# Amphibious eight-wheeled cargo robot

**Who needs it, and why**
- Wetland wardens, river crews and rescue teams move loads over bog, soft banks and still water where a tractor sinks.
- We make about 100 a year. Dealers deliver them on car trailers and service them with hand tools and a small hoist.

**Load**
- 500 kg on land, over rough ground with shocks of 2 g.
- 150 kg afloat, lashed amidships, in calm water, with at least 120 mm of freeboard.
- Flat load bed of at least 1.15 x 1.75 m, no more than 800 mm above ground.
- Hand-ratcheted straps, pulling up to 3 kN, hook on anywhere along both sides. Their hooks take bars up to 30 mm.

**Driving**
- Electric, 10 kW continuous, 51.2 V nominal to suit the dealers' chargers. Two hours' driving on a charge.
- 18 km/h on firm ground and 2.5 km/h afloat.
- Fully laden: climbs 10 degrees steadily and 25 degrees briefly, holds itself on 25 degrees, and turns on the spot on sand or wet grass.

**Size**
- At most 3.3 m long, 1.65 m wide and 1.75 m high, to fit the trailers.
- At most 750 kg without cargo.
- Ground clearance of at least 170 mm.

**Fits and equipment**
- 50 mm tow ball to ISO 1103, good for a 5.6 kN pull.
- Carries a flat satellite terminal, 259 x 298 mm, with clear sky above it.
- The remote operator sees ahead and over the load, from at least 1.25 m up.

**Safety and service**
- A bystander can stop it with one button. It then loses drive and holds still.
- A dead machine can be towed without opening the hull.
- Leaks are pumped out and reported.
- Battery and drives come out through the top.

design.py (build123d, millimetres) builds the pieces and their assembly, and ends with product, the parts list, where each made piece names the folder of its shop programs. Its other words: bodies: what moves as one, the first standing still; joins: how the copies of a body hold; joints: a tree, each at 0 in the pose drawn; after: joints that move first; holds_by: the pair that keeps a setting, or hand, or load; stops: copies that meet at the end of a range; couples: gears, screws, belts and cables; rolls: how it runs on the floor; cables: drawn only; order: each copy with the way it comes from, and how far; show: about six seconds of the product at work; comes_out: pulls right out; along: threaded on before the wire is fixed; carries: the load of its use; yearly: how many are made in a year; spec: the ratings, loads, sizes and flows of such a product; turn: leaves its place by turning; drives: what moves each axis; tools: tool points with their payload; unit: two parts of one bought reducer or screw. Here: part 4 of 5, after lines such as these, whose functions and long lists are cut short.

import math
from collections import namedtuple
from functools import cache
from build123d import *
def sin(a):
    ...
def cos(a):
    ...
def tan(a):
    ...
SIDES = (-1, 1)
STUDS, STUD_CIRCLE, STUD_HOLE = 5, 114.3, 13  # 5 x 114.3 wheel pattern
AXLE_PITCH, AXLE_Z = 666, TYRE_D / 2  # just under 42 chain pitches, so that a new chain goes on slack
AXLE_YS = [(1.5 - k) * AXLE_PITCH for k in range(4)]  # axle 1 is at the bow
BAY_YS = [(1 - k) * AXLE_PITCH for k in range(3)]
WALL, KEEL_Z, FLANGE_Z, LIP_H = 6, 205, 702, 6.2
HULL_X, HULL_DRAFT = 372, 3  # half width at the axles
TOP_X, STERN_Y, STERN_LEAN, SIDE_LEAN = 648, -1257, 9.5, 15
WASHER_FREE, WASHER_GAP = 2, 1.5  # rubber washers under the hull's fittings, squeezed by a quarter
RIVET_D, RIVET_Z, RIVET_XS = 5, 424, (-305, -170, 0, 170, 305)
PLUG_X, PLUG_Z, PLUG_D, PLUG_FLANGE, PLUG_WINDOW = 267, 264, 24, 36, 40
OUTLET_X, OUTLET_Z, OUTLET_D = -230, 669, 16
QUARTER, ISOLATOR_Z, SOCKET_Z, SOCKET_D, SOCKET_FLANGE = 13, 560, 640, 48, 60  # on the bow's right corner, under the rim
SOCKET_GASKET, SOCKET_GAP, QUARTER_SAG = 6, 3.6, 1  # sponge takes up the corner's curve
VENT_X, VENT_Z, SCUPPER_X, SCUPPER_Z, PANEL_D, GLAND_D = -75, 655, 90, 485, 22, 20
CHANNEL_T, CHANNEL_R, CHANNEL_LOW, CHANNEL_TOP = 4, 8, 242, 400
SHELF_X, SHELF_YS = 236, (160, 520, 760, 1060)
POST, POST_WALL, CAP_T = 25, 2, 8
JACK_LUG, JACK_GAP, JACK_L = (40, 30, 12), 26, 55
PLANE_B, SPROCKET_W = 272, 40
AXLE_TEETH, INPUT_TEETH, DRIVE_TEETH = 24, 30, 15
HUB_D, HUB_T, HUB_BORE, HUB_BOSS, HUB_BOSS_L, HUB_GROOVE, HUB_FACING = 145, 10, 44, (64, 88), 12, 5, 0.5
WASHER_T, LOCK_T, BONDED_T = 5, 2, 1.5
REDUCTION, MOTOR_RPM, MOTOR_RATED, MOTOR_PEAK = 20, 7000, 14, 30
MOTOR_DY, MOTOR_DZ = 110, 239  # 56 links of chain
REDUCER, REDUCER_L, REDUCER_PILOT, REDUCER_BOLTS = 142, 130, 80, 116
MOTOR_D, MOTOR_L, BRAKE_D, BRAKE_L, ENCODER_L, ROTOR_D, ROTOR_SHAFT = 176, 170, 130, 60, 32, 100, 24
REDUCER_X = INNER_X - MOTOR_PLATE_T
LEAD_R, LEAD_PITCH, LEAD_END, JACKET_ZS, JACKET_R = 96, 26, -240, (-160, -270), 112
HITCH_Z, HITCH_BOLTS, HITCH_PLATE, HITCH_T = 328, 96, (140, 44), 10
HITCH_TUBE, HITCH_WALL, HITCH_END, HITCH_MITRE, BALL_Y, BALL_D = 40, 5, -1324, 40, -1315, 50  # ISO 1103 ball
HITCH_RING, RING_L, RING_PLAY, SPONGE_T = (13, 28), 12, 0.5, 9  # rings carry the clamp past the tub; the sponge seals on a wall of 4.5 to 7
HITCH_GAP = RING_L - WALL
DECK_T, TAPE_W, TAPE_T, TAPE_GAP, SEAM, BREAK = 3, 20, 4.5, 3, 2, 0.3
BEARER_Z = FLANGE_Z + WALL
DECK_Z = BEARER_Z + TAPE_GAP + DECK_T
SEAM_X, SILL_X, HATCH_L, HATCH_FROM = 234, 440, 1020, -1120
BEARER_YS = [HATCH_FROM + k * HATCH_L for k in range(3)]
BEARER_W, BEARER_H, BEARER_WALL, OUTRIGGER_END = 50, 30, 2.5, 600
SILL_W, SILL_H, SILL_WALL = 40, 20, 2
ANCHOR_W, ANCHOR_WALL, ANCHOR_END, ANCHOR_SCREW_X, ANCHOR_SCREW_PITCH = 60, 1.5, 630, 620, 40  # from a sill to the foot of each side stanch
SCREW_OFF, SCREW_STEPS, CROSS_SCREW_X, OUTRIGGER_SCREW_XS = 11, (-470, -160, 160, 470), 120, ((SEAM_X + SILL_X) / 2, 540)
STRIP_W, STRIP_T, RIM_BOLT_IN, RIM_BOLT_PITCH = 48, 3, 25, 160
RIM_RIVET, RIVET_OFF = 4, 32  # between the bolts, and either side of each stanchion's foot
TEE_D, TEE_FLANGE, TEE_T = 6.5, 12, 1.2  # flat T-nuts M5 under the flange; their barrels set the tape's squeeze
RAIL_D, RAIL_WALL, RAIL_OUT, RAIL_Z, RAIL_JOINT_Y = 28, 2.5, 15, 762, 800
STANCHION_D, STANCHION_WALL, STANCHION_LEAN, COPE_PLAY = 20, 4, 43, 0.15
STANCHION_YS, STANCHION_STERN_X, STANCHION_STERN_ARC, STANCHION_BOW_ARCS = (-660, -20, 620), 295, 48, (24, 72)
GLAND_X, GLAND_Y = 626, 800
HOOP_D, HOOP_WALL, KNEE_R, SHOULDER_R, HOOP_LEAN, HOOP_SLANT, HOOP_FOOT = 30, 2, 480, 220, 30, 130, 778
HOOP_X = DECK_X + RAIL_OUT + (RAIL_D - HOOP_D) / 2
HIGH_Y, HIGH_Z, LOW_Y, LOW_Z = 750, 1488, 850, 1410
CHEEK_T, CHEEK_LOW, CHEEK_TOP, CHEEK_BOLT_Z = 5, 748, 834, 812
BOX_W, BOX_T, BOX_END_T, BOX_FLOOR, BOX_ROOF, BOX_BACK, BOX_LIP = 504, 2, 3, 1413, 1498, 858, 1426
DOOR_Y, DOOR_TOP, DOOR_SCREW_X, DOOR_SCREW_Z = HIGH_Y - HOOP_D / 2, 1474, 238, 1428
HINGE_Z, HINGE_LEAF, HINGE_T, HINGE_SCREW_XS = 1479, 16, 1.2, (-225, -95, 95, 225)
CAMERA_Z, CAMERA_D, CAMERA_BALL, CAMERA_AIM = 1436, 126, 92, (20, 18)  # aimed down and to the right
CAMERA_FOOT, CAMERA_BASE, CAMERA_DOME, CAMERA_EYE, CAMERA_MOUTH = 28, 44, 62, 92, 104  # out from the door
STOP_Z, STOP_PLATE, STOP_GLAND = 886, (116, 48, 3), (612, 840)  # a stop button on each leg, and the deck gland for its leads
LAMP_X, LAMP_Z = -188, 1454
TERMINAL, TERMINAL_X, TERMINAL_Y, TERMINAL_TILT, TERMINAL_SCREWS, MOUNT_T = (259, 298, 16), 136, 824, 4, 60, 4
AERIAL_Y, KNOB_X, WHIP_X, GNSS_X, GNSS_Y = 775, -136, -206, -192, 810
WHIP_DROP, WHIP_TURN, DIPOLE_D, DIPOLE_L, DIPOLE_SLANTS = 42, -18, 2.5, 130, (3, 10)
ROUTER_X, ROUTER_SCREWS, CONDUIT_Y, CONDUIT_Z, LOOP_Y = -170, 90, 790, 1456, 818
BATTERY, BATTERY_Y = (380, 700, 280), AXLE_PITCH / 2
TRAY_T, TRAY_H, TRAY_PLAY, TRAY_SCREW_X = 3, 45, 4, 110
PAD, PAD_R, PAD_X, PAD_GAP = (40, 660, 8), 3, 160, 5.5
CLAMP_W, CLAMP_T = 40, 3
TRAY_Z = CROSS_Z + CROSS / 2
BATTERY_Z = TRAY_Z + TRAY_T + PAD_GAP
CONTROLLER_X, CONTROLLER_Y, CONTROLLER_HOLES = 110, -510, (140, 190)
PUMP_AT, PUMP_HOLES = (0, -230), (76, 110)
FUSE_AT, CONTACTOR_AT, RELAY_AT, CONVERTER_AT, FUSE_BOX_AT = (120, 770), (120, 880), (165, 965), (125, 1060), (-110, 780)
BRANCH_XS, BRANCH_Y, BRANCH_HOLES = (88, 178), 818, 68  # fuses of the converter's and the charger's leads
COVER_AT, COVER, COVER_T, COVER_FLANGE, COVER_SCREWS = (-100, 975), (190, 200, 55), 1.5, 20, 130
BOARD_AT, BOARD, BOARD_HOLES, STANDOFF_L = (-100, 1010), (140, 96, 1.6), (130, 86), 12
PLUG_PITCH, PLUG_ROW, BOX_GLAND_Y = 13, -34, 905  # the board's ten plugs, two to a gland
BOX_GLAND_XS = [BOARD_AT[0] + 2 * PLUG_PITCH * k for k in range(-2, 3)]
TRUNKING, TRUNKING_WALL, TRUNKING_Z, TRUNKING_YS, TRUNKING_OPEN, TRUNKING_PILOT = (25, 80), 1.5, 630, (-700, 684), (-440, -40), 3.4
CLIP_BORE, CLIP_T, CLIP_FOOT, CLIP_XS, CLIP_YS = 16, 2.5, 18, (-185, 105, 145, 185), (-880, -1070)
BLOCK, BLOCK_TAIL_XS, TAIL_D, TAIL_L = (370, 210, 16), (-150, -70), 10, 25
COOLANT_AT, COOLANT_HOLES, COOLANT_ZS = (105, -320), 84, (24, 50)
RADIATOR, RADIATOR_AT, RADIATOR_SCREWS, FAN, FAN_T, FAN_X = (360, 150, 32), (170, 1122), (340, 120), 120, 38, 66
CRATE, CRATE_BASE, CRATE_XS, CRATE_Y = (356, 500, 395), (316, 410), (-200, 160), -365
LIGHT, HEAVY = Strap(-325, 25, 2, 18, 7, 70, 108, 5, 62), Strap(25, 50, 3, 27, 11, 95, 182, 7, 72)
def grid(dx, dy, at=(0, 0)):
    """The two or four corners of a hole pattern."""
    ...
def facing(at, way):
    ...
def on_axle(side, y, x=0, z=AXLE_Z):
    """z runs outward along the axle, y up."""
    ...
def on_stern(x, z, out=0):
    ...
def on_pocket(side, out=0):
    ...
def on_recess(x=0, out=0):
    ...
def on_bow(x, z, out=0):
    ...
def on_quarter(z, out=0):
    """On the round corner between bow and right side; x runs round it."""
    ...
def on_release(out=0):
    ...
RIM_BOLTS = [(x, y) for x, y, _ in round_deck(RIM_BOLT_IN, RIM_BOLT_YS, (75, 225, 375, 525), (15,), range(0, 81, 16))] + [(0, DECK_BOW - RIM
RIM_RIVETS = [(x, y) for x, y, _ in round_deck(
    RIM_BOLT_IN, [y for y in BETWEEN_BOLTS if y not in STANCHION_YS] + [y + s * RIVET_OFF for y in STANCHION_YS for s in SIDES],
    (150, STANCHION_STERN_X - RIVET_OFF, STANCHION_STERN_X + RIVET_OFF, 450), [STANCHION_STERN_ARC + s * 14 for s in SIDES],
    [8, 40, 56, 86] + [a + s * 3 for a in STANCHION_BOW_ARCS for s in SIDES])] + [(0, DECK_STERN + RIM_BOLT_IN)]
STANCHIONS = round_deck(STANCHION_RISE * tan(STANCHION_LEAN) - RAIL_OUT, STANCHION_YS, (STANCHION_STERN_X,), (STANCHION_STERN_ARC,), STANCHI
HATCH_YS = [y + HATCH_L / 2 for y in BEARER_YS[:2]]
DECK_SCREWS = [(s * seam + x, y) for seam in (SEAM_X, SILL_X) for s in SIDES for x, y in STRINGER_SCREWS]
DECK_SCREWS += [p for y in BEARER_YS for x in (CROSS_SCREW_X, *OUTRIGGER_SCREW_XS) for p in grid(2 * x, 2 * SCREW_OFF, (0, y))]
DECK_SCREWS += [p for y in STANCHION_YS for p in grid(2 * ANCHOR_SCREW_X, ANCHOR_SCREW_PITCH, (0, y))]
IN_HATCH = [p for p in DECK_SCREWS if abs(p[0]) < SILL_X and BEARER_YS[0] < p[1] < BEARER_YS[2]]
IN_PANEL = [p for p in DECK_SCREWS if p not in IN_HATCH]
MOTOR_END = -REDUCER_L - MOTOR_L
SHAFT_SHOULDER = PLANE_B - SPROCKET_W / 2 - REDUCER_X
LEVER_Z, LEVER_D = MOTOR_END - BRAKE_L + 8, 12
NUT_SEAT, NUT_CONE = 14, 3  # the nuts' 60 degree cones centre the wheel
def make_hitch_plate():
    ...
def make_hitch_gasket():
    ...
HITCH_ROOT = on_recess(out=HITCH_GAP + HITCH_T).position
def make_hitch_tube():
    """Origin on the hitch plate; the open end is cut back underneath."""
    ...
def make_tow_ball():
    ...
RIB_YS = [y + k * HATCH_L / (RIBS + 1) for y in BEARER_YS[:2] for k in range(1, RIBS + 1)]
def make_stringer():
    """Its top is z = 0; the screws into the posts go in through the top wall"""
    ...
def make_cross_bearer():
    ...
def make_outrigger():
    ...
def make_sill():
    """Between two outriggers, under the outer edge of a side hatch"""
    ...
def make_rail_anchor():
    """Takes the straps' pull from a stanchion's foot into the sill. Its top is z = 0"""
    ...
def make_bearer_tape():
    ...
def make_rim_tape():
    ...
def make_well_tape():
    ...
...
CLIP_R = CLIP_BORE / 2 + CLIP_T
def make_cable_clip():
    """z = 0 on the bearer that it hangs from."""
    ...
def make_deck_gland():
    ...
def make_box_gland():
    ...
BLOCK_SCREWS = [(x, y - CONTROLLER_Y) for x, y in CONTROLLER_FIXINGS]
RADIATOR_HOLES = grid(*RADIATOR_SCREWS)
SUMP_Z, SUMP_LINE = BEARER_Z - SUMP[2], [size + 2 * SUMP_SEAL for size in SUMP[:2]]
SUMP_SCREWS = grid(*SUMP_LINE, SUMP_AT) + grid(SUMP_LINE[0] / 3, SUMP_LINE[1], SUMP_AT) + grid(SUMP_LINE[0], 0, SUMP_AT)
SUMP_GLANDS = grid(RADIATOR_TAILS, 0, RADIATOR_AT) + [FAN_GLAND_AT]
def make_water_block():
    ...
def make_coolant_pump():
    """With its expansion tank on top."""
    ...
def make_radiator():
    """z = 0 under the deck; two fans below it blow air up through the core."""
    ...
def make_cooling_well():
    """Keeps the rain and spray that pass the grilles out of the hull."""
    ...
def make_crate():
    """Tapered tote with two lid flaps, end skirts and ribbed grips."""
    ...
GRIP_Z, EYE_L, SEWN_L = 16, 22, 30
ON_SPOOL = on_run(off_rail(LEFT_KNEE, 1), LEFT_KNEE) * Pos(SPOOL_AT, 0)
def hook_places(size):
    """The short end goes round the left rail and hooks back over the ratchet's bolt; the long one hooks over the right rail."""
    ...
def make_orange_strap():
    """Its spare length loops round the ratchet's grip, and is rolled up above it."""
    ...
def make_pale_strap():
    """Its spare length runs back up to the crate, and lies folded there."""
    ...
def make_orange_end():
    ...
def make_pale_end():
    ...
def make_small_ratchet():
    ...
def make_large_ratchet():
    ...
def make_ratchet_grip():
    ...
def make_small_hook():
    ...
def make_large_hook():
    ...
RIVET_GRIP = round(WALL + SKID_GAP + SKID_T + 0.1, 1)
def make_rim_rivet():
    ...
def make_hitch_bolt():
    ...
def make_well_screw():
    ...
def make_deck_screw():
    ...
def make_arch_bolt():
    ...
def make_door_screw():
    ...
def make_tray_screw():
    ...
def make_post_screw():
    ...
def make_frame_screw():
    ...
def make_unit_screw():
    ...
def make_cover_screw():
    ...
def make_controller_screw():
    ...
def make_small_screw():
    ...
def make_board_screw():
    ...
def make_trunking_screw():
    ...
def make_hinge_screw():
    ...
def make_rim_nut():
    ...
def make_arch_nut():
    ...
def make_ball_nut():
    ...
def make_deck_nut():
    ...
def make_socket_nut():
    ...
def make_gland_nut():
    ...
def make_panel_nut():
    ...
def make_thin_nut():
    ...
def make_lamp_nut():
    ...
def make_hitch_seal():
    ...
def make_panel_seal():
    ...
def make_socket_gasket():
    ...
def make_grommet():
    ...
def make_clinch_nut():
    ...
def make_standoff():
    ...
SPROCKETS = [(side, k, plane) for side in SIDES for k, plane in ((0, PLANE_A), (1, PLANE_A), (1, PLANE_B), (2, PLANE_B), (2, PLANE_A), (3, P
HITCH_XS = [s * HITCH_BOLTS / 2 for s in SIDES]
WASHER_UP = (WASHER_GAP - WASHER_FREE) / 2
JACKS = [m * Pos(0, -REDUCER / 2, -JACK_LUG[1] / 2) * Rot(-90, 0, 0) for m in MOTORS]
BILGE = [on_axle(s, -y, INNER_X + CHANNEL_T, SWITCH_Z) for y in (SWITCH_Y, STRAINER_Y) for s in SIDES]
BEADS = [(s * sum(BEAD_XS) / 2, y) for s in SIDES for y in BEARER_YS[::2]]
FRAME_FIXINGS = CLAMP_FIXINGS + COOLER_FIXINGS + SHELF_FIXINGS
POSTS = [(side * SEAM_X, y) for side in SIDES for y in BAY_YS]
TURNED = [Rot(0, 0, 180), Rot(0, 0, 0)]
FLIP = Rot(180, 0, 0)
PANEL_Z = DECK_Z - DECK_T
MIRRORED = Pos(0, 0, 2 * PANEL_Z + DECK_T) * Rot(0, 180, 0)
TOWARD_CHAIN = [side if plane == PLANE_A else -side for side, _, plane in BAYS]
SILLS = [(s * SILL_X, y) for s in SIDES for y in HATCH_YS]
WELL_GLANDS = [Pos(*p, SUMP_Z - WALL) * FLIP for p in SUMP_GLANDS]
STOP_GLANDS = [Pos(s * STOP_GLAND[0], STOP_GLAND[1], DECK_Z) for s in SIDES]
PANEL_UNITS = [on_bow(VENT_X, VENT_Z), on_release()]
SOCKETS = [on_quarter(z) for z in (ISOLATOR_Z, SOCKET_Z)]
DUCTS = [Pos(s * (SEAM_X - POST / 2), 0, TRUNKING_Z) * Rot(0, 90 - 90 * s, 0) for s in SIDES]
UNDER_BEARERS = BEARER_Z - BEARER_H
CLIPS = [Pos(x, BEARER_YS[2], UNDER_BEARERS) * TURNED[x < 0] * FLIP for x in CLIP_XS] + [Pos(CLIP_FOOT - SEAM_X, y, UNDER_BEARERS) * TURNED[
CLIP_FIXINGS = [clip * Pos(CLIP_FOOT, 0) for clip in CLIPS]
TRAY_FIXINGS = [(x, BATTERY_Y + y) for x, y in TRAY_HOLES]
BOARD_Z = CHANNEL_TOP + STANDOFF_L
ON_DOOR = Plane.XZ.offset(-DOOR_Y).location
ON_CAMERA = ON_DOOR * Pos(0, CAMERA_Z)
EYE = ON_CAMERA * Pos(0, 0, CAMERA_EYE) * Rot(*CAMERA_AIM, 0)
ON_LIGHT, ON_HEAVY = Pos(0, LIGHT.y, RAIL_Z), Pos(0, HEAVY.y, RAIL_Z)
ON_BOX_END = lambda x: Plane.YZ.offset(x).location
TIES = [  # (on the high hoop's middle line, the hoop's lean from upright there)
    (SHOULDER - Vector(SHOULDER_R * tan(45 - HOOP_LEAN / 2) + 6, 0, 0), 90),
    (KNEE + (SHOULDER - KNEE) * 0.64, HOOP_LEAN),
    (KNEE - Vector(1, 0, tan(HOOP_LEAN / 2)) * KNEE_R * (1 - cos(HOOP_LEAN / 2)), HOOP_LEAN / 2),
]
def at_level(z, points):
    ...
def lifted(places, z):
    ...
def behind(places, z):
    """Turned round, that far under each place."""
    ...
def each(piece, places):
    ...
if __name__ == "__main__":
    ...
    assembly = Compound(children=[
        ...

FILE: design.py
        on_recess(out=(HITCH_GAP - SPONGE_T) / 2) * make_hitch_gasket(),  # Hitch gasket-1
        on_recess(out=HITCH_GAP) * make_hitch_plate(),  # Hitch plate-1
        Pos(HITCH_ROOT) * make_hitch_tube(),  # Hitch tube-1
        *each(make_hitch_seal(), [on_recess(x, HITCH_GAP + HITCH_T) for x in HITCH_XS]),  # Hitch seal
        *each(make_hitch_bolt(), [on_recess(x, HITCH_GAP + HITCH_T + BONDED_T) for x in HITCH_XS]),  # Hitch bolt
        Pos(0, BALL_Y, HITCH_ROOT.Z + HITCH_TUBE / 2) * make_tow_ball(),  # Tow ball-1
        Pos(0, BALL_Y, HITCH_ROOT.Z + HITCH_TUBE / 2 - HITCH_WALL) * FLIP * Rot(0, 0, 90) * make_ball_nut(),  # Ball nut-1
        Pos(0, BATTERY_Y, TRAY_Z) * make_battery_tray(),  # Battery tray-1
        *each(make_tray_screw(), at_level(TRAY_Z + TRAY_T, TRAY_FIXINGS)),  # Tray screw
        *each(make_battery_pad(), at_level(TRAY_Z + TRAY_T, grid(2 * PAD_X, 0, (0, BATTERY_Y)))),  # Battery pad
        Pos(0, BATTERY_Y, BATTERY_Z) * make_battery(),  # Battery-1
        *each(make_battery_clamp(), [Pos(0, y, CHANNEL_TOP) for y in SHELF_YS[:2]]),  # Battery clamp
        Pos(0, 0, CHANNEL_TOP) * make_cooling_plate(),  # Cooling plate-1
        Pos(0, 0, CHANNEL_TOP) * make_bow_shelf(),  # Bow shelf-1
        *each(make_frame_screw(), at_level(CHANNEL_TOP + CLAMP_T, CLAMP_FIXINGS) + at_level(COOLER_Z, COOLER_FIXINGS) + at_level(SHELF_Z, SHELF_FIXINGS)),  # Frame screw
        *each(make_motor_controller(), at_level(COOLER_Z, grid(2 * CONTROLLER_X, 0, (0, CONTROLLER_Y)))),  # Motor controller
        Pos(0, CONTROLLER_Y, CHANNEL_TOP) * make_water_block(),  # Water block-1
        *each(make_controller_screw(), at_level(COOLER_Z + FOOT_T, CONTROLLER_FIXINGS)),  # Controller screw
        Pos(*COOLANT_AT, COOLER_Z) * make_coolant_pump(),  # Coolant pump-1
        make_cooling_well(),  # Cooling well-1
        Pos(0, 0, BEARER_Z) * make_well_tape(),  # Well tape-1
        *each(make_well_screw(), at_level(DECK_Z, SUMP_SCREWS)),  # Well screw
        *each(make_rim_nut(), at_level(FLANGE_Z, SUMP_SCREWS)),  # Well nut
        Pos(*RADIATOR_AT, PANEL_Z) * make_radiator(),  # Radiator-1
        *each(make_well_screw(), at_level(DECK_Z, grid(*RADIATOR_SCREWS, RADIATOR_AT))),  # Radiator screw
        Pos(*PUMP_AT, COOLER_Z) * make_bilge_pump(),  # Bilge pump-1
        Pos(*FUSE_AT, SHELF_Z) * make_main_fuse(),  # Main fuse-1
        Pos(BRANCH_XS[0], BRANCH_Y, SHELF_Z) * make_branch_fuse(),  # Converter fuse-1
        Pos(BRANCH_XS[1], BRANCH_Y, SHELF_Z) * make_branch_fuse(),  # Charge fuse-1
        Pos(*CONTACTOR_AT, SHELF_Z) * make_contactor(),  # Contactor-1
        Pos(*RELAY_AT, SHELF_Z) * make_charge_relay(),  # Charge relay-1
        Pos(*CONVERTER_AT, SHELF_Z) * make_converter(),  # Converter-1
        Pos(*FUSE_BOX_AT, SHELF_Z) * make_fuse_box(),  # Fuse box-1
        *each(make_unit_screw(), at_level(COOLER_Z + FOOT_T, COOLER_TAPS) + at_level(SHELF_Z + FOOT_T, SHELF_TAPS)),  # Unit screw
        *each(make_cover_screw(), at_level(SHELF_Z + COVER_T, COVER_TAPS)),  # Cover screw
        *each(make_standoff(), at_level(CHANNEL_TOP, STANDOFFS)),  # Standoff
        Pos(*BOARD_AT, BOARD_Z) * make_control_board(),  # Control board-1
        *each(make_board_screw(), at_level(BOARD_Z + BOARD[2], STANDOFFS)),  # Board screw
        *each(make_box_gland(), [Pos(x, BOX_GLAND_Y, CHANNEL_TOP) * FLIP for x in BOX_GLAND_XS]),  # Box gland
        Pos(*COVER_AT, SHELF_Z) * make_control_cover(),  # Control cover-1
        *each(make_level_switch(), BILGE[:2]),  # Level switch
        *each(make_bilge_strainer(), BILGE[2:]),  # Bilge strainer
        *each(make_trunking(), DUCTS),  # Trunking
        *each(make_trunking_screw(), [duct * facing((-TRUNKING_WALL, y, 0), (-1, 0, 0)) for duct in DUCTS for y in BAY_YS]),  # Trunking screw
        *each(make_cable_clip(), CLIPS),  # Cable clip
        *each(make_tray_screw(), lifted(CLIP_FIXINGS, CLIP_T)),  # Clip screw
        *each(make_stringer(), at_level(BEARER_Z, grid(2 * SEAM_X, 0))),  # Stringer
        *each(make_cross_bearer(), [Pos(0, y, BEARER_Z) for y in BEARER_YS]),  # Cross bearer
        *each(make_outrigger(), [Pos(0, y, BEARER_Z) * turn for turn in TURNED for y in BEARER_YS]),  # Outrigger
        *each(make_sill(), at_level(BEARER_Z, SILLS)),  # Sill
        *each(make_rail_anchor(), [Pos(0, y, BEARER_Z) * turn for turn in TURNED for y in STANCHION_YS]),  # Rail anchor
        *each(make_post_screw(), at_level(BEARER_Z - BEARER_H + BEARER_WALL, POSTS)),  # Post screw
        *each(make_deck_nut(), at_level(BEARER_Z, DECK_SCREWS)),  # Deck nut
        Pos(0, 0, BEARER_Z) * make_bearer_tape(),  # Bearer tape-1
        Pos(0, 0, BEARER_Z) * make_rim_tape(),  # Rim tape-1
        *each(make_side_panel(), [MIRRORED * Pos(0, 0, PANEL_Z), Pos(0, 0, PANEL_Z)]),  # Side panel
        Pos(0, 0, PANEL_Z) * make_stern_panel(),  # Stern panel-1
        Pos(0, 0, PANEL_Z) * make_bow_panel(),  # Bow panel-1
        *each(make_seam_bead(), at_level(PANEL_Z, BEADS)),  # Seam bead
        *each(make_hatch(), [Pos(0, y, PANEL_Z) for y in HATCH_YS]),  # Hatch
        *each(make_hatch_rib(), [Pos(0, y, PANEL_Z) for y in RIB_YS]),  # Hatch rib
        *each(make_side_hatch(), [Pos(s * OUTRIGGER_SCREW_XS[0], y, PANEL_Z) for s in SIDES for y in HATCH_YS]),  # Side hatch
        *each(make_deck_screw(), at_level(DECK_Z, IN_PANEL + IN_HATCH)),  # Deck screw
        *each(make_side_strip(), [Pos(0, 0, DECK_Z + STRIP_T) * Rot(0, 180, 0), Pos(0, 0, DECK_Z)]),  # Side strip
        Pos(0, 0, DECK_Z) * make_stern_strip(),  # Stern strip-1
        Pos(0, 0, DECK_Z) * make_bow_strip(),  # Bow strip-1
        Pos(0, 0, DECK_Z + STRIP_T) * make_knob_guard(),  # Knob guard-1
        *each(make_stanchion(), [Pos(x, y, DECK_Z + STRIP_T) * Rot(0, 0, heading) * Rot(0, STANCHION_LEAN, 0) for x, y, heading in STANCHIONS]),  # Stanchion
        Pos(0, 0, RAIL_Z) * make_stern_rail(),  # Stern rail-1
        Pos(0, 0, RAIL_Z) * make_bow_rail(),  # Bow rail-1
        *each(make_arch_cheek(), [on_axle(s, (HIGH_Y + LOW_Y) / 2, RAIL_X + RAIL_D / 2, 0) for s in SIDES]),  # Arch cheek
        *each(make_rim_rivet(), at_level(DECK_Z + STRIP_T, RIM_RIVETS)),  # Rim rivet
        *each(make_deck_screw(), at_level(DECK_Z + STRIP_T, RIM_BOLTS)),  # Rim bolt
        *each(make_rim_nut(), at_level(FLANGE_Z, RIM_BOLTS)),  # Rim nut
        on_quarter(ISOLATOR_Z, SOCKET_GAP) * make_isolator(),  # Isolator-1
        on_quarter(SOCKET_Z, SOCKET_GAP) * make_charge_socket(),  # Charge socket-1
        *each(make_socket_gasket(), lifted(SOCKETS, (SOCKET_GAP - SOCKET_GASKET - QUARTER_SAG) / 2)),  # Socket gasket
        *each(make_socket_nut(), behind(SOCKETS, WALL + QUARTER_SAG)),  # Socket nut
        *each(make_stop_plate(), ON_STOPS),  # Stop plate
        *each(make_stop_button(), ON_STOPS),  # Stop button
        on_bow(VENT_X, VENT_Z, WASHER_GAP) * make_vent(),  # Vent-1

        on_release(WASHER_GAP) * make_brake_release(),  # Brake release-1
        *each(make_panel_seal(), lifted(PANEL_UNITS, WASHER_UP)),  # Panel seal
        *each(make_panel_nut(), behind(PANEL_UNITS[:1], WALL) + behind(PANEL_UNITS[1:], DECK_T) + behind(ON_STOPS, STOP_PLATE[2]) + behind([ON_BOW_CAMERA], BOX_T)),  # Panel nut
        *each(make_deck_gland(), [*at_level(DECK_Z, grid(2 * GLAND_X, 0, (0, GLAND_Y))), ON_BOX_END(BOX_W / 2 - 1) * Pos(CONDUIT_Y, CONDUIT_Z), *WELL_GLANDS, *STOP_GLANDS]),  # Deck gland
        *each(make_gland_nut(), [place * FLIP for place in [*at_level(PANEL_Z, grid(2 * GLAND_X, 0, (0, GLAND_Y))), ON_BOX_END(BOX_W / 2 - 1 - BOX_END_T) * Pos(CONDUIT_Y, CONDUIT_Z)]] + behind(WELL_GLANDS, WALL) + behind(STOP_GLANDS, DECK_T)),  # Gland nut
        Pos(0, HIGH_Y, 0) * make_high_hoop(),  # High hoop-1
        Pos(0, LOW_Y, 0) * make_low_hoop(),  # Low hoop-1
        *each(make_foot_bush(), [on_axle(s, y, HOOP_X - HOOP_D / 2, CHEEK_BOLT_Z) for s in SIDES for y in (HIGH_Y, LOW_Y)]),  # Foot bush
        *each(make_grommet(), [Pos(0, HIGH_Y, 0) * place for place in LEAD_HOLES]),  # Grommet
        *each(make_arch_bolt(), [on_axle(s, y, RAIL_X + RAIL_D / 2 + CHEEK_T, CHEEK_BOLT_Z) for s in SIDES for y in (HIGH_Y, LOW_Y)]),  # Arch bolt
        *each(make_arch_nut(), [on_axle(s, y, HOOP_X - HOOP_D / 2, CHEEK_BOLT_Z) * FLIP for s in SIDES for y in (HIGH_Y, LOW_Y)]),  # Arch nut
        ON_BOX_END(1 - BOX_W / 2) * make_box_end(),  # Box end-1
        ON_BOX_END(BOX_W / 2 - 1 - BOX_END_T) * make_box_gland_end(),  # Box gland end-1
        make_box_roof(),  # Box roof-1
        make_box_floor(),  # Box floor-1
        *each(make_clinch_nut(), [facing((s * DOOR_SCREW_X, BOX_FRONT + BOX_T, DOOR_SCREW_Z), (0, 1, 0)) for s in SIDES]),  # Clinch nut
        ON_DOOR * make_box_door(),  # Box door-1
        ON_DOOR * Pos(0, HINGE_Z) * make_upper_leaf(),  # Upper leaf-1
        ON_DOOR * Pos(0, HINGE_Z) * make_lower_leaf(),  # Lower leaf-1
        *each(make_hinge_screw(), [ON_DOOR * Pos(x, HINGE_SCREW_Z, HINGE_T) for x in HINGE_SCREW_XS]),  # Hinge screw
        *each(make_door_screw(), [ON_DOOR * Pos(s * DOOR_SCREW_X, DOOR_SCREW_Z) for s in SIDES]),  # Door screw
        ON_DOOR * Pos(LAMP_X, LAMP_Z) * make_status_lamp(),  # Status lamp-1
        ON_DOOR * Pos(LAMP_X, LAMP_Z, -BOX_T) * FLIP * make_lamp_nut(),  # Lamp nut-1
        ON_CAMERA * make_camera_foot(),  # Camera foot-1
        ON_CAMERA * make_camera_base(),  # Camera base-1
        ON_CAMERA * make_camera_cowl(),  # Camera cowl-1
        ON_CAMERA * ON_LOCK * make_camera_lock(),  # Camera lock-1
        EYE * make_camera_ball(),  # Camera ball-1
        EYE * Pos(0, 0, FACE_Z) * make_camera_window(),  # Camera window-1
        ON_BOW_CAMERA * make_bow_camera(),  # Bow camera-1
        *each(make_small_screw(), behind([ON_CAMERA * Pos(p) for p in CAMERA_SCREWS], BOX_T) + behind(at_level(BOX_FLOOR, ROUTER_HOLES), 0)),  # Small screw
        Pos(ROUTER_X, AERIAL_Y, BOX_FLOOR + BOX_T) * make_router(),  # Router-1
        Pos(KNOB_X, AERIAL_Y, BOX_FLOOR) * make_knob_aerial(),  # Knob aerial-1
        Pos(WHIP_X, AERIAL_Y, BOX_FLOOR) * Rot(0, 0, WHIP_TURN) * make_whip_aerial(),  # Whip aerial-1
        Pos(GNSS_X, GNSS_Y, BOX_ROOF + BOX_T) * make_gnss_aerial(),  # GNSS aerial-1
        *each(make_thin_nut(), [place * FLIP for place in [Pos(GNSS_X, GNSS_Y, BOX_ROOF), *[at * Pos(0, 0, -CHANNEL_T) for at in BILGE], *[jack * Pos(0, 0, -JACK_GAP - JACK_LUG[2]) for jack in JACKS]]]),  # Thin nut
        Pos(TERMINAL_X, TERMINAL_Y, BOX_ROOF + BOX_T) * make_terminal_mount(),  # Terminal mount-1
        Pos(TERMINAL_X, TERMINAL_Y, BOX_ROOF + BOX_T + MOUNT_T) * make_satellite_terminal(),  # Satellite terminal-1
        *each(make_frame_screw(), [place * FLIP for place in at_level(BOX_ROOF, ROOF_HOLES)]),  # Terminal screw
        *each(make_cable_tie(), [Plane(at, x_dir=(CONDUIT_OFF.Z * cos(lean), CONDUIT_OFF.Y, CONDUIT_OFF.Z * sin(lean)), z_dir=(-sin(lean), 0, cos(lean))).location for at, lean in TIES]),  # Cable tie
        *each(make_crate(), [Pos(x, CRATE_Y, DECK_Z) for x in CRATE_XS]),  # Crate
        ON_LIGHT * make_orange_strap(),  # Orange strap-1
        ON_LIGHT * make_orange_end(),  # Orange end-1
        ON_LIGHT * ON_SPOOL * make_small_ratchet(),  # Small ratchet-1
        *each(make_small_hook(), [ON_LIGHT * place for place in hook_places(LIGHT)]),  # Small hook
        ON_HEAVY * make_pale_strap(),  # Pale strap-1
        ON_HEAVY * make_pale_end(),  # Pale end-1
        ON_HEAVY * ON_SPOOL * make_large_ratchet(),  # Large ratchet-1
        ON_HEAVY * ON_SPOOL * Pos(-HEAVY.grip, 0, GRIP_Z) * make_ratchet_grip(),  # Ratchet grip-1
        *each(make_large_hook(), [ON_HEAVY * place for place in hook_places(HEAVY)]),  # Large hook
    ])


# ======== Names and steps for the product's lists
UP, DOWN, FORE, AFT = [0, 0, 1], [0, 0, -1], [0, 1, 0], [0, -1, 0]
BLACK, GREY, ZINC, STEEL, ALUMINIUM = "#232426 paint", "#4a4f55 paint", "zinc steel", "blackened steel", "aluminium"


def run_of(name, first, last=None):
    return [f"{name}-{k}" for k in range(first, (last or first) + 1)]


def share(name, count, k):
    """The k-th lot of that many copies."""
    return run_of(name, k * count + 1, (k + 1) * count)


def put(copies, way=None, travel=60, **more):
    return {"put": [copies] if isinstance(copies, str) else copies, **({"from": list(way), "travel": travel} if way else {}), **more}


def group(name, *members):
    return {"group": name, "steps": list(members)}


def both_sides(name, count, outward, travel):
    """A step for each side's copies, from outboard (1) or inboard (-1)."""
    return [put(share(name, count, k), (side * outward, 0, 0), travel) for k, side in enumerate(SIDES)]


def made(name, material, finish, folder=None):
    return {name: {"folder": folder or name.lower().replace(" ", "_"), "material": material, "finish": finish}}


def bought(name, what, finish=None, material=None, grams=None, threads=(), **more):
    entry = {"bought": what, "finish": finish, "material": material, "grams": grams, "threads": list(threads), **more}
    return {name: {k: v for k, v in entry.items() if v}}


def thread(male, d, pitch, z0, z1, at=(0, 0)):
    return {"male": male, "d": d, "pitch": pitch, "from": [*at, z0], "to": [*at, z1]}


def cable(d, finish, *corners, radius=None, end="hull"):
    """From corner to corner, with rounded bends; its last point lies on that body."""
    points = [Vector(c) for c in corners]
    ways = [(b - a).normalized() for a, b in zip(points, points[1:])]
    through = [(points[0], ways[0])]
    for k, (a, b) in enumerate(zip(ways, ways[1:])):
        back = (radius[k] if radius else 3.3 * d) * tan(a.get_angle(b) / 2)
        through += [(points[k + 1] - a * back, a), (points[k + 1] + b * back, b)]
    through.append((points[-1], ways[-1]))
    return {"d": d, "finish": finish, "through": [[end if k == len(through) else "hull", [round(v, 1) for v in p], [round(v, 3) for v in way]] for k, (p, way) in enumerate(through, 1)]}


def board_lead(plug, riser, level, *corners):
    """From one of the control board's plugs down through its gland, under the shelf to that y, up to that level, and on."""
    d = (5, 5, 4, 6, 5, 4.4, 4, 5, 5, 4.4)[plug]
    x, lane = BOARD_AT[0] + (plug - 4.5) * PLUG_PITCH, BOX_GLAND_XS[plug // 2] + (10 - d) / 2 * SIDES[plug % 2]
    y, high, low = BOARD_AT[1] + PLUG_ROW, BOARD_Z + 34, CHANNEL_TOP - 48
    return cable(d, "grey rubber", (x, y, BOARD_Z + BOARD[2]), (x, y, high), (lane, BOX_GLAND_Y, high), (lane, BOX_GLAND_Y, low), (lane, riser, low), (lane, riser, level), *corners)


def duct(side, level, *ys):
    """Corners along the middle of a trunking."""
    return [(side * DUCT_X, y, level) for y in ys]


def studs(z, side):
    """A corner behind a stud of the isolator or the charge socket, and the stud's end; between them lies the pilot's."""
    end = SOCKET_END if side else SOCKET_L
    return [(on_quarter(z, SOCKET_GAP - out) * Pos(side * SOCKET_STUD, 0)).position for out in (SOCKET_END + (34 if z == ISOLATOR_Z else 14), end)]


def converter_way(x, along):
    """Along the shelf in that lane, and into the converter's end."""
    return [(x, CONVERTER_AT[1] + along, 425), (CONVERTER_AT[0] - 68, CONVERTER_AT[1] + along, 425)]


def to_stop(side, off):
    """Corners from under a stop button's deck gland, that far off its middle, up to the button's tail."""
    x, y = side * (STOP_GLAND[0] + off), GLAND_Y + off
    return [(x, 868, 675), (x, STOP_GLAND[1], 675), (x, STOP_GLAND[1], STOP_Z), (x, y, STOP_Z), (side * (HOOP_X - HOOP_D / 2 - 40), y, STOP_Z)]


def through_well(gland, top):
    """A corner under a gland in the cooling well's floor, and a point above it at that level."""
    return [(*SUMP_GLANDS[gland], z) for z in (SUMP_Z - 110, top)]


def jacket(motor, tail):
    """A corner under a hose tail of a motor's jacket, and the tail's end."""
    x, y = SIDES[motor] * (REDUCER_X + JACKET_ZS[tail]), MOTOR_YS[motor]
    return [(x, y, BLOCK_Z), (x, y, MOTOR_Z - JACKET_R)]


RED, DARK, ORANGE, HOSE, COOLANT = "red rubber", "black rubber", "orange rubber", "white plastic", "blue rubber"
POLE_AT, POLE_Z = BATTERY_Y + POLE_Y, BATTERY_Z + BATTERY[2] + 21
STUD_Z, BUS_AT, HIGH_LANE, CLIP_Z = COOLER_Z + CONTROLLER_H + 16, CONTROLLER_Y + BUS_Y, UNDER_BEARERS - 10, UNDER_BEARERS - CLIP_R - 0.5
DUCT_X, BLOCK_Z, BLOCK_AT = SEAM_X - (POST + TRUNKING[0]) / 2, CHANNEL_TOP - BLOCK[2] / 2, CONTROLLER_Y - BLOCK[1] / 2 - TAIL_L
PORT_AT, PORT_HIGH = PUMP_AT[1] + PORT_Y + 16, COOLER_Z + PORT_Z
MOTOR_YS, MOTOR_Z = [AXLE_YS[3] + side * MOTOR_DY for side in SIDES], AXLE_Z + MOTOR_DZ
BRAKE_X, LEVER_X, ENCODER_X = [-REDUCER_X - z for z in (MOTOR_END - 22, LEVER_Z, MOTOR_END - BRAKE_L - ENCODER_L / 2)]  # across the middle from their reducer
LEAD_LEVEL, COIL_LEVEL = MOTOR_Z + LEAD_R, MOTOR_Z + BRAKE_D / 2 + 18
UNDER_WELL, FAN_Z, TAIL_Z = SUMP_Z - WALL - 18, PANEL_Z - RADIATOR[2] - FAN_T / 2, PANEL_Z - RADIATOR[2] - TAIL_L
BESIDE = CONDUIT_OFF.Z
LEFT_SLEEVE = [(-GLAND_X, GLAND_Y, DECK_Z + 28), (-GLAND_X, GLAND_Y, 780), (-655, HIGH_Y, LEAD_Z), (HOOP_D / 2 + GROMMET_T - HOOP_X, HIGH_Y, LEAD_Z)]
LEAD_OUT = Vector(LEAD_X, HIGH_Y, HIGH_Z)
OUTLET_BARB, RELEASE_END = on_stern(OUTLET_X, OUTLET_Z, WASHER_GAP - 36).position, on_release(WASHER_GAP - RELEASE_L).position
POCKET_WAY, ON_HOOK = Plane(on_pocket(1)).z_dir, Plane(hook_places(LIGHT)[1])
UNHOOK = [list(ON_HOOK.x_dir * 10), list((ON_HOOK.x_dir + ON_HOOK.z_dir) * 60)]
HATCH_WAY = [[0, 0, 100], [0, -2400, 0]]
STERN_WAY, RECESS_WAY = (0, -cos(STERN_LEAN), -sin(STERN_LEAN)), (0, -cos(HULL_DRAFT), -sin(HULL_DRAFT))
WHEEL_NAMES = [f"{side} wheel {k}" for side in ("left", "right") for k in range(1, 5)]
BOW_WAY, RELEASE_WAY, QUARTER_WAY = [Plane(place).z_dir for place in (*PANEL_UNITS, SOCKETS[0])]
CAMERA_CASE, CAMERA_HEAD = ["Camera foot-1", "Camera base-1", "Camera cowl-1"], ["Camera ball-1", "Camera window-1"]
OUTER_ROLLERS, INNER_ROLLERS = "spherical roller bearing 22208 E, 40 x 80 x 23", "sealed spherical roller bearing BS2-2206-2RS, 30 x 62 x 25"
GEARED_MOTOR = "geared motor: water-cooled 48 V 5 kW permanent-magnet motor, IP67, 20:1 planetary gearbox with splined shaft, 25 Nm spring brake with 12 V 30 W coil, encoder"
WHEEL, CAMERA = "ATV wheel: 24 x 12-9 paddle tyre on steel rim, 5 x 114.3", "fixed turret camera on a stand-off foot, 12 V 4 W, IP67"
LIGHT_STRAP, HEAVY_STRAP = [f"two-part ratchet strap {size.width} mm with wire hooks" for size in (LIGHT, HEAVY)]
RATIO, CHAIN_YIELD, UNSCREWED = REDUCTION * INPUT_TEETH / DRIVE_TEETH, 0.9, 13 * 360
S355, S235, SHEET, STAINLESS = "structural steel S355", "mild steel S235", "aluminium 5052-H32", "stainless steel"


def pack(k):
    """The two pieces on an axle's spline, the inboard one first."""
    side, axle = divmod(k, 4)
    sprockets = sorted((plane, f"Axle sprocket-{n}") for n, (s, a, plane) in enumerate(SPROCKETS, 1) if (s, a) == (SIDES[side], axle))
    return {0: [f"Blank spacer-{side + 1}"], 3: [f"Input sprocket-{side + 1}"]}.get(axle, []) + [name for _, name in sprockets]


def wheel_body(k):
    body = [f"{name}-{k + 1}" for name in ("Axle", "Hub", "Rim", "Tyre", "Inner bearing ring", "Outer bearing ring", "Inner spacer", "Outer spacer", "End washer", "Lock washer", "End bolt")]
    return body + share("Wheel stud", STUDS, k) + share("Wheel nut", STUDS, k) + pack(k) + share("Pack pin", 2, k)


def bearer_under(x, y):
    k, right = round((y - HATCH_FROM) / HATCH_L), x > 0
    if abs(x) == ANCHOR_SCREW_X:
        return f"Rail anchor-{1 + 3 * right + sum(y > foot + ANCHOR_W for foot in STANCHION_YS)}"
    if abs(abs(x) - SILL_X) < SILL_W / 2:
        return f"Sill-{1 + 2 * right + (y > BEARER_YS[1])}"
    return f"Stringer-{1 + right}" if abs(abs(x) - SEAM_X) < BEARER_W / 2 else f"Cross bearer-{k + 1}" if abs(x) < SEAM_X else f"Outrigger-{3 * right + k + 1}"


def axle_steps(k):
    side, n = SIDES[k // 4], k + 1
    out, back = (side, 0, 0), (-side, 0, 0)
    reach, wall = [[-side * 50, 0, 0], [0, 0, 500]], (side * cos(HULL_DRAFT), 0, -sin(HULL_DRAFT))
    return [
        group(f"extension {n}", put(f"Extension-{n}"), put([f"Outer bearing-{n}", f"Outer bearing ring-{n}"], out), put(f"Shaft seal-{n}", out, 30), put(f"Grease nipple-{n}", UP, 20)),
        put(f"Axle gasket-{n}", wall, 20), put(f"@extension {n}", wall), put(share("Extension seal", 4, k), out, 80), put(share("Extension bolt", 4, k), out, 100),
        put(f"Outer spacer-{n}", path=[[-side * 80, 0, 0], [0, -side * 20, 0], [0, 0, 500]]),
        put(f"Inner spacer-{n}", path=[[side * 30, 0, 0], [0, 0, 500]]),
        group(f"sprockets {n}", put(pack(k)[0]), put(share("Pack pin", 2, k), out, 20), put(pack(k)[1], out, 20)), put(f"@sprockets {n}", UP, 500),
        group(f"axle {n}", put(f"Axle-{n}"), put(f"Hub-{n}", out, 30), put(share("Wheel stud", STUDS, k), back, 45)),
        put(f"@axle {n}", out, 300), *[put(f"{name}-{n}", path=reach) for name in ("End washer", "Lock washer", "End bolt")],
    ]


def tensioner_steps(k):
    toward, away = (TOWARD_CHAIN[k], 0, 0), (-TOWARD_CHAIN[k], 0, 0)
    return [
        group(f"slider {k + 1}", put(f"Slider-{k + 1}"), put(share("Slider pin", 2, k), away, 50), put(share("Slider clip", 2, k), (0, -TOWARD_CHAIN[k], 0), 20)),
        put(f"@slider {k + 1}", UP, 160), put(share("Slider washer", 2, k), away, 10),
        put(share("Slider bolt", 2, k), path=[[-TOWARD_CHAIN[k] * 27, 0, 0], [0, 120, 0], [TOWARD_CHAIN[k] * 20, 0, 0], [0, 0, 400]]),
    ]


def drive_steps(n):
    """A geared motor goes in and out with its plate."""
    side = SIDES[n - 1]
    out, back = (side, 0, 0), (-side, 0, 0)
    return [
        group(f"drive {n}", put(f"Motor plate-{n}"), put(f"Jack lug-{n}", back),
              group(f"jack {n}", put(f"Jack screw-{n}"), put(f"Thin nut-{n + 5}", UP)), put(f"@jack {n}", DOWN),
              put([f"{name}-{n}" for name in ("Reducer housing", "Reducer output", "Motor stator", "Motor rotor", "Motor brake", "Motor encoder")], UP, 250),
              put(share("Reducer washer", 4, n - 1), out, 20), put(share("Reducer bolt", 4, n - 1), out, 45),
              put(f"Drive sprocket-{n}", out), put(f"Drive washer-{n}", out, 20), put(f"Lock washer-{n + 8}", out, 20), put(f"Drive bolt-{n}", out, 40)),
        put(f"@drive {n}", UP, 400), put(share("Plate bolt", 4, n - 1), path=[[-side * 40, 0, 0], [0, 400, 0], [0, 0, 500]]),
    ]


product = {
    "name": "Amphibious eight-wheeled cargo robot",
    "yearly": 100,
    "pieces": {
        **made("Tub", "HDPE", "#2a2a2b plastic"),
        **{k: v for name in ("Stern skid", "Left keel skid", "Right keel skid", "Bow skid", "Wear strip", "Cooling well") for k, v in made(name, "HDPE", "#2a2a2b plastic").items()},
        **{k: v for name in ("Inner rail", "Outer rail", "Cross tube", "End tube", "Nut plate", "Axle web", "Nut bar", "Motor plate", "Jack lug", "Post cap", "Hitch plate", "Hitch tube", "Arch cheek", "Foot bush", "Tensioner upright") for k, v in made(name, S355, BLACK).items()},
        **{k: v for name in ("Motor tie", "Deck post", "Stringer", "Cross bearer", "Outrigger") for k, v in made(name, S235, BLACK).items()},
        **made("Sill", S355, BLACK),
        **made("Battery clamp", S235, BLACK),
        **{k: v for name in ("Stanchion", "Stern rail", "Bow rail", "Knob guard") for k, v in made(name, S355, "#2d3133 paint").items()},
        **{k: v for name in ("High hoop", "Low hoop", "Stop plate", "Box end", "Box gland end", "Box roof", "Box floor", "Box door") for k, v in made(name, S235, "#2d3133 paint").items()},
        **{k: v for name in ("Side strip", "Stern strip", "Bow strip") for k, v in made(name, S355, GREY).items()},
        **{k: v for name in ("Side panel", "Stern panel", "Bow panel", "Hatch", "Side hatch") for k, v in made(name, SHEET, GREY).items()},
        **{k: v for name in ("Battery tray", "Cooling plate", "Bow shelf", "Control cover", "Terminal mount") for k, v in made(name, SHEET, ALUMINIUM).items()},
        **{k: v for name in ("Inner spacer", "Outer spacer", "Blank spacer", "End washer", "Drive washer", "Slider pin") for k, v in made(name, S355, ZINC).items()},
        **{k: v for name in ("Axle sprocket", "Input sprocket", "Drive sprocket") for k, v in made(name, "steel C45", STEEL).items()},
        **made("Axle", "alloy steel 42CrMo4", ZINC),
        **made("Hub", S355, ZINC),
        **made("Extension", "aluminium 6061-T6", ALUMINIUM),
        **made("Inner housing", "aluminium 6061-T6", ALUMINIUM),
        **made("Axle gasket", "cork", "cork"),
        **made("Hitch gasket", "foam", DARK),
        **made("Battery pad", "foam", DARK),
        **made("Slider", "HDPE", "white plastic"),
        **made("Control board", "FR4", "green"),
        **made("Hatch rib", SHEET, GREY),
        **made("Rail anchor", S355, BLACK),
        **bought("Tyre", WHEEL, "#262524 rubber", "rubber", 8500),
        **bought("Rim", WHEEL, "#1d2026 paint", "steel", 3300),
        **bought("Wheel stud", "knurled wheel stud M12x1.5", ZINC, "steel", 42, [thread(True, 12, 1.5, HUB_T, 35)]),
        **bought("Wheel nut", "wheel nut M12x1.5 with 60 degree cone", ZINC, "steel", 26, [thread(False, 12, 1.5, -NUT_CONE, 15)]),
        **bought("Outer bearing", OUTER_ROLLERS, "steel", "steel", 180),
        **bought("Outer bearing ring", OUTER_ROLLERS, "steel", "steel", 350),
        **bought("Inner bearing", INNER_ROLLERS, "steel", "steel", 115),
        **bought("Inner bearing ring", INNER_ROLLERS, "steel", "steel", 225),
        **bought("Pack pin", "spring pin ISO 8752 4 x 12", STEEL, "spring steel", 0.7),
        **bought("Circlip", "circlip DIN 472 62 x 2", STEEL, "spring steel", 12, flexible=True),
        **bought("Shaft seal", "double-lip shaft seal 50 x 80 x 10, NBR, stainless spring", DARK, "rubber NBR", 40),
        **bought("Grease nipple", "grease nipple DIN 71412 M6", ZINC, "steel", 3, [thread(True, 6, 1, 0, -5)]),
        **bought("Axle chain", "roller chain 10B-2, 108 links", "steel", "steel", 3150),
        **bought("Input chain", "roller chain 10B-2, 56 links", "steel", "steel", 1630),
        **bought("Reducer housing", GEARED_MOTOR, "#3b4b63 paint", "steel", 11000, [thread(False, 12, 1.75, 0, -24, p) for p in grid(REDUCER_BOLTS, REDUCER_BOLTS)]),
        **bought("Reducer output", GEARED_MOTOR, "steel", "steel", 4200, [thread(False, 12, 1.75, SHAFT_SHOULDER + SPROCKET_W - 1, SHAFT_SHOULDER + SPROCKET_W - 33)]),
        **bought("Motor stator", GEARED_MOTOR, ALUMINIUM, "aluminium", 9500),
        **bought("Motor rotor", GEARED_MOTOR, "steel", "steel", 5500),
        **bought("Motor brake", GEARED_MOTOR, STEEL, "steel", 2600),
        **bought("Motor encoder", GEARED_MOTOR, "black plastic", "aluminium", 200),
        **bought("Tow ball", "tow ball 50 mm, ISO 1103, M16 shank", "steel", "steel", 750, [thread(True, 16, 2, 0, -20)]),
        **bought("Drain plug", "flanged drain socket M24 with screw plug and O-ring", "#3a3a3a plastic", "PA6", 15, [thread(True, PLUG_D, 2, 0, -16)]),
        **bought("Plug nut", "back nut M24 for a drain plug", "black plastic", "PA6", 4, [thread(False, PLUG_D, 2, 0, 7)]),
        **{k: v for name in ("Bilge outlet", "Scupper") for k, v in bought(name, "through-hull hose fitting M16", STAINLESS, "stainless steel 316", 30, [thread(True, OUTLET_D, 1.5, 0, -16)]).items()},
        **bought("Outlet nut", "back nut M16x1.5", "stainless steel", "stainless steel 316", 10, [thread(False, OUTLET_D, 1.5, 0, 6)]),
        **bought("Battery", "LiFePO4 battery 51.2 V 200 Ah, 400 A peak, sealed, with protection board, thermistors and current sensor", "#2f5d8a paint", "steel", 90000),
        **bought("Motor controller", "motor controller 48 V, 250 A peak phase current, CAN", ALUMINIUM, "aluminium", 1700),
        **bought("Water block", "liquid cold plate 370 x 210 x 16 with 10 mm hose tails", ALUMINIUM, "aluminium", 2200, [thread(False, 5, 0.8, 0, -12, p) for p in BLOCK_SCREWS]),
        **bought("Coolant pump", "brushless coolant pump 12 V 24 W, 8 l/min, with sealed expansion tank and relief valve", "white plastic", "PA6", 900),
        **bought("Radiator", "radiator 360 x 150 with filler and bleed plug, two sealed fans, 12 V 36 W in all, IP68, and thermal switch", "#1c1d1f paint", "aluminium", 2000, [thread(False, 5, 0.8, 0, -11, p) for p in RADIATOR_HOLES]),
        **bought("Main fuse", "fuse holder with 400 A 80 V fuse", "black plastic", "PA6", 220),
        **bought("Converter fuse", "fuse holder with 15 A 80 V fuse", "black plastic", "PA6", 45),
        **bought("Charge fuse", "fuse holder with 63 A 80 V fuse", "black plastic", "PA6", 45),
        **bought("Contactor", "contactor 500 A with precharge circuit, 12 V 2 W coil", "black plastic", "PA6", 480),
        **bought("Charge relay", "sealed DC relay 100 A 80 V, 12 V 3 W coil", "black plastic", "PA6", 150),
        **bought("Converter", "current-limited DC converter 48 V to 12 V, 360 W", ALUMINIUM, "aluminium", 650),
        **bought("Fuse box", "blade fuse box 12 V, four ways", "black plastic", "PA6", 180),
        **bought("Bilge pump", "twin-inlet diaphragm bilge pump 12 V 36 W", "#b5281e plastic", "PP", 1500),
        **bought("Level switch", "electronic bilge switch 12 V 10 A with run-on, alarm contact and M12 side stud", "white plastic", "PP", 50, [thread(True, 12, 1.75, 0, -13)]),
        **bought("Bilge strainer", "bilge strainer with 14 mm hose tail and M12 side stud", "white plastic", "PP", 30, [thread(True, 12, 1.75, 0, -13)]),
        **bought("Isolator", "battery isolator switch 400 A, M48 single-hole fixing, IP67", "#b5281e plastic", "PA6", 260, [thread(True, SOCKET_D, 1.5, 0, -24)]),
        **bought("Charge socket", "charge socket 60 V 50 A with pilot contacts and screw cap, M48 single-hole fixing, IP67", "black plastic", "PA6", 160, [thread(True, SOCKET_D, 1.5, 0, -24)]),
        **bought("Socket nut", "lock nut M48x1.5", "black plastic", "PA6", 8, [thread(False, SOCKET_D, 1.5, 0, 8)]),
        **bought("Socket gasket", "closed-cell EPDM sponge washer 48.2 x 60 x 6", DARK, "foam", 1),
        **bought("Stop button", "mushroom emergency stop button 22 mm, 12 V 10 A, sealed front and back to IP67", "#c0281e plastic", "PA6", 60, [thread(True, PANEL_D, 1.5, 0, -14)]),
        **bought("Vent", "membrane breather vent M22, IP68", "black plastic", "PA6", 12, [thread(True, PANEL_D, 1.5, 0, -16)]),
        **bought("Brake release", "over-centre control knob for two Bowden cables, M22, sealed", STAINLESS, "stainless steel 316", 200, [thread(True, PANEL_D, 1.5, 0, -16)]),
        **bought("Panel seal", "sealing washer 22.2 x 32 x 2, EPDM", DARK, "rubber EPDM", 1),
        **bought("Slider washer", "thick washer DIN 7349 M10", ZINC, "steel", 12.7),
        **bought("Trunking", "PVC cable trunking 80 x 25 with lid, cut and drilled", "grey plastic", "PVC", 500),
        **bought("Cable clip", "rubber-lined P-clip DIN 3016, 16 mm", ZINC, "steel", 12),
        **bought("Panel nut", "lock nut M22x1.5", "black plastic", "PA6", 3, [thread(False, PANEL_D, 1.5, 0, 6)]),
        **bought("Deck gland", "cable gland M20x1.5, IP68", "black plastic", "PA6", 12, [thread(True, GLAND_D, 1.5, 0, -11)]),
        **bought("Gland nut", "lock nut M20x1.5", "black plastic", "PA6", 2, [thread(False, GLAND_D, 1.5, 0, 5)]),
        **bought("Box gland", "GLAND M16", "black plastic"),
        **bought("Bearer tape", "EPDM sponge sealing tape 42 and 60 x 4.5, cut and punched", DARK, "foam", 340),
        **bought("Rim tape", "EPDM sponge sealing tape 20 x 4.5, cut and punched", DARK, "foam", 100),
        **bought("Well tape", "EPDM sponge sealing tape 20 x 4.5, cut and punched as a frame", DARK, "foam", 20),
        **bought("Seam bead", "polyurethane seam sealant", DARK, "rubber", 1),
        **{k: v for name in ("Upper leaf", "Lower leaf") for k, v in bought(name, "steel piano hinge 32 x 1.2, 504 long", "#2d3133 paint", "steel", 100).items()},
        **bought("Camera foot", CAMERA, "#1c1d1f plastic", "aluminium", 90, [thread(False, 4, 0.7, 0, 10, p) for p in CAMERA_SCREWS]),
        **bought("Camera base", CAMERA, "white plastic", "aluminium", 110),
        **bought("Camera cowl", CAMERA, "white plastic", "aluminium", 130, [{"male": False, "d": 4, "pitch": 0.7, "from": list(ON_LOCK.position), "to": [0, -CAMERA_BALL / 2, CAMERA_EYE]}]),
        **bought("Camera ball", CAMERA, "white plastic", "ASA", 260),
        **bought("Camera window", CAMERA, "black plastic", "glass", 15),
        **bought("Bow camera", "wide-angle panel camera M22, 12 V 2 W, IP67", "black plastic", "aluminium", 50, [thread(True, PANEL_D, 1.5, 0, -14)]),
        **bought("Satellite terminal", "flat satellite terminal 259 x 298, 12 V 40 W", "white plastic", "ASA", 1100, [thread(False, 6, 1, 0, 14, p) for p in grid(TERMINAL_SCREWS, 0)]),
        **bought("Router", "radio router with computer and inertial sensor, 12 V 8 W, IP65", ALUMINIUM, "aluminium", 260,
                 [thread(False, 4, 0.7, 0, 9, (x - ROUTER_X, y - AERIAL_Y)) for x, y in ROUTER_HOLES] + [thread(False, 6, 1, 0, 9, (x - ROUTER_X, 0)) for x in (KNOB_X, WHIP_X)]),
        **bought("Knob aerial", "5.8 GHz knob aerial, screw-on", "white plastic", "ASA", 15, [thread(True, 6, 1, 0, 9)]),

        **bought("Whip aerial", "dual-band T aerial, screw-on", "#8fa6ad plastic", "ASA", 10, [thread(True, 6, 1, 0, 9)]),
        **bought("GNSS aerial", "GNSS aerial, M12 stud", "white plastic", "ASA", 40, [thread(True, 12, 1.75, 0, -12)]),
        **bought("Status lamp", "panel lamp 12 V 0.2 W, M8", "white plastic", "PC", 4, [thread(True, 8, 1.25, 0, -12)]),
        **bought("Cable tie", "cable tie 4.8 mm", "white plastic", "PA6", 1, flexible=True),
        **bought("Crate", "lidded crate 50 litres", "#5c6b3c plastic", "PP", 3200, prop=True),
        **bought("Orange strap", LIGHT_STRAP, "#e8734a fabric", "fabric", 130, flexible=True),
        **bought("Orange end", LIGHT_STRAP, "#e8734a fabric", "fabric", 15, flexible=True),
        **bought("Small ratchet", LIGHT_STRAP, ZINC, "steel", 230),
        **bought("Small hook", LIGHT_STRAP, ZINC, "steel", 40),
        **bought("Pale strap", HEAVY_STRAP, "#d9bfa3 fabric", "fabric", 280, flexible=True),
        **bought("Pale end", HEAVY_STRAP, "#b98a68 fabric", "fabric", 30, flexible=True),
        **bought("Large ratchet", HEAVY_STRAP, ZINC, "steel", 850),
        **bought("Ratchet grip", HEAVY_STRAP, "black plastic", "PP", 35),
        **bought("Large hook", HEAVY_STRAP, ZINC, "steel", 100),
        **bought("Rivet seal", "sealing washer 4.8 x 14 x 2.5, EPDM", DARK, "rubber EPDM", 0.3),
        **bought("Plug seal", "sealing washer 24.2 x 36 x 2, EPDM", DARK, "rubber EPDM", 1.6),
        **bought("Outlet seal", "sealing washer 16.2 x 25 x 2, EPDM", DARK, "rubber EPDM", 0.7),
        **bought("Grommet", "push-in grommet 8 mm for a 12 mm hole, EPDM", DARK, "rubber EPDM", 0.7),
        **bought("Extension seal", "bonded seal M10, 10.7 x 18 x 1.5", ZINC, "steel", 1.5),
        **bought("Hitch seal", "bonded seal M12, 12.7 x 20 x 1.5", ZINC, "steel", 1.8),
        **bought("Hitch ring", "spacer ring 13 x 28 x 12", ZINC, "steel", 45),
        **bought("Lock washer", "wedge-locking washer pair DIN 25201 M12", ZINC, "steel", 2.6),
        **bought("Ball nut", "weld nut DIN 929 M16", BLACK, "steel", 28, [thread(False, 16, 2, 0, 13)]),
        **bought("Plate nut", "weld nut DIN 929 M12", BLACK, "steel", 14, [thread(False, 12, 1.75, 0, 10)]),
        **bought("Shelf nut", "weld nut DIN 929 M6", BLACK, "steel", 2.3, [thread(False, 6, 1, 0, 5)]),
        **bought("Deck nut", "knurled closed-end rivet nut M5 with 3 mm spacer head", ZINC, "steel", 4, [thread(False, 5, 0.8, -4, -14)]),
        **bought("Frame nut", "knurled countersunk rivet nut M6", ZINC, "steel", 4, [thread(False, 6, 1, -6, -15)]),
        **{k: v for name in ("Rim nut", "Well nut") for k, v in bought(name, "round-base T-nut M5, 6.5 x 9", BLACK, "stainless steel 304", 2.3, [thread(False, 5, 0.8, -TEE_T, WALL + TAPE_GAP)]).items()},
        **bought("Rim bolt", "ISO7380 M5x16", "black stainless steel"),
        **{name: {"bought": what, "finish": STAINLESS} for name, what in {"Deck screw": "ISO7380 M5x16", "Arch bolt": "ISO7380 M8x50", "Door screw": "ISO7380 M6x12", "Well screw": "ISO7380 M5x12", "Radiator screw": "ISO7380 M5x12", "Camera lock": "ISO4026 M4x8"}.items()},
        **{name: {"bought": what} for name, what in {
            "Skid rivet": f"RIVET {RIVET_D}x{RIVET_GRIP}", "Rim rivet": f"RIVET {RIM_RIVET}x{STRIP_T + DECK_T}", "Extension bolt": "ISO4017 M10x40", "Housing bolt": "ISO4017 M8x20", "End bolt": "ISO4017 M12x30", "Drive bolt": "ISO4017 M12x30",
            "Plate bolt": "ISO4017 M12x30", "Tie bolt": "ISO4017 M12x30", "Reducer bolt": "ISO4017 M12x35", "Reducer washer": "ISO7089 M12", "Hitch bolt": "ISO4017 M12x40", "Jack screw": f"ISO4017 M12x{JACK_L}",
            "Arch nut": "ISO7040 M8", "Tray screw": "ISO7380 M6x16", "Slider bolt": "ISO4017 M10x25", "Slider clip": "DIN6799 12", "Cover screw": "ISO4762 M5x8", "Controller screw": "ISO4762 M5x20", "Post screw": "ISO4762 M8x12",
            "Frame screw": "ISO4762 M6x16", "Unit screw": "ISO4762 M5x12", "Small screw": "ISO4762 M4x8", "Terminal screw": "ISO4762 M6x16", "Board screw": "ISO4762 M3x6",
            "Clip screw": "ISO7380 M6x16", "Trunking screw": "TAPPING 4.2x13", "Hinge screw": "TAPPING 3.5x9.5", "Thin nut": "ISO4035 M12", "Lamp nut": "ISO4035 M8", "Clinch nut": "CLINCH M6", "Standoff": f"STANDOFF M3x{STANDOFF_L}",
        }.items()},
    },
    "bodies": {
        "hull": [],
        **{name: wheel_body(k) for k, name in enumerate(WHEEL_NAMES)},
        **{f"{side} output": [f"{name}-{k + 1}" for name in ("Reducer output", "Drive sprocket", "Drive washer", "Drive bolt")] + [f"Lock washer-{k + 9}"] for k, side in enumerate(("left", "right"))},
        **{f"{side} rotor": [f"Motor rotor-{k + 1}"] for k, side in enumerate(("left", "right"))},
        **{f"door screw {n}": [f"Door screw-{n}"] for n in (1, 2)},
        "door": ["Box door-1", "Lower leaf-1", *CAMERA_CASE, "Camera lock-1", "Status lamp-1", "Lamp nut-1", *run_of("Small screw", 1, 2)],
        "camera eye": CAMERA_HEAD,
    },
    # Welds are MIG fillets, and extrusion welds in HDPE; the hinge's leaf is spot welded to the door, and the M6 and M12 weld nuts are projection welded.
    # Screws without a lock nut or lock washer are set with medium threadlocker; the wheel nuts hold by their cones.
    "joins": [
        *[[f"{side} keel skid-1", end, "weld"] for side in ("Left", "Right") for end in ("Stern skid-1", "Bow skid-1")],
        *[[strip, "Tub-1", "weld"] for strip in run_of("Wear strip", 1, 6)],
        *[[tube, rail, "weld"] for tube in run_of("Cross tube", 1, 3) for rail in run_of("Inner rail", 1, 2) + run_of("Outer rail", 1, 2)],
        *[[tube, rail, "weld"] for tube in run_of("End tube", 1, 2) for rail in run_of("Inner rail", 1, 2)],
        ["Nut bar-1", "End tube-1", "weld"],
        *[[f"Nut plate-{k + 1}", f"Outer rail-{k // 4 + 1}", "weld"] for k in range(8)],
        *[[web, other, "weld"] for k in range(8) for web in share("Axle web", 2, k) for other in (f"Nut plate-{k + 1}", f"Inner rail-{k // 4 + 1}")],
        *[[f"Plate nut-{k + 1}", f"Inner rail-{k // 4 + 1}", "weld"] for k in range(8)],
        *[[f"Shelf nut-{n}", f"Inner rail-{1 + (x > 0)}", "weld"] for n, (x, _) in enumerate(FRAME_FIXINGS, 1)],
        *[[f"Frame nut-{n}", f"Cross tube-{2 - round(y / AXLE_PITCH)}", "crimp"] for n, (_, y) in enumerate(TRAY_FIXINGS, 1)],
        *[[f"Frame nut-{n}", bearer_under(clip.position.X, clip.position.Y), "crimp"] for n, clip in enumerate(CLIP_FIXINGS, 5)],
        *[[f"Tensioner upright-{k + 1}", f"Cross tube-{k % 3 + 1}", "weld"] for k in range(6)],
        *[[f"Slider clip-{n}", f"Slider pin-{n}", "snap"] for n in range(1, 13)],
        *[[f"Jack lug-{n}", f"Motor plate-{n}", "weld"] for n in (1, 2)],
        *[[f"Deck post-{k + 1}", other, "weld"] for k in range(6) for other in (f"Inner rail-{k // 3 + 1}", f"Post cap-{k + 1}")],
        *[[f"{a}-{n}", f"{b}-{n}", how] for n in range(1, 9) for a, b, how in (("Hub", "Axle", "weld"), ("Inner bearing", "Inner housing", "press"), ("Shaft seal", "Extension", "press"), ("Circlip", "Inner housing", "snap"))],
        *[[pin, wheel, "press"] for k in range(8) for pin in share("Pack pin", 2, k) for wheel in pack(k)],
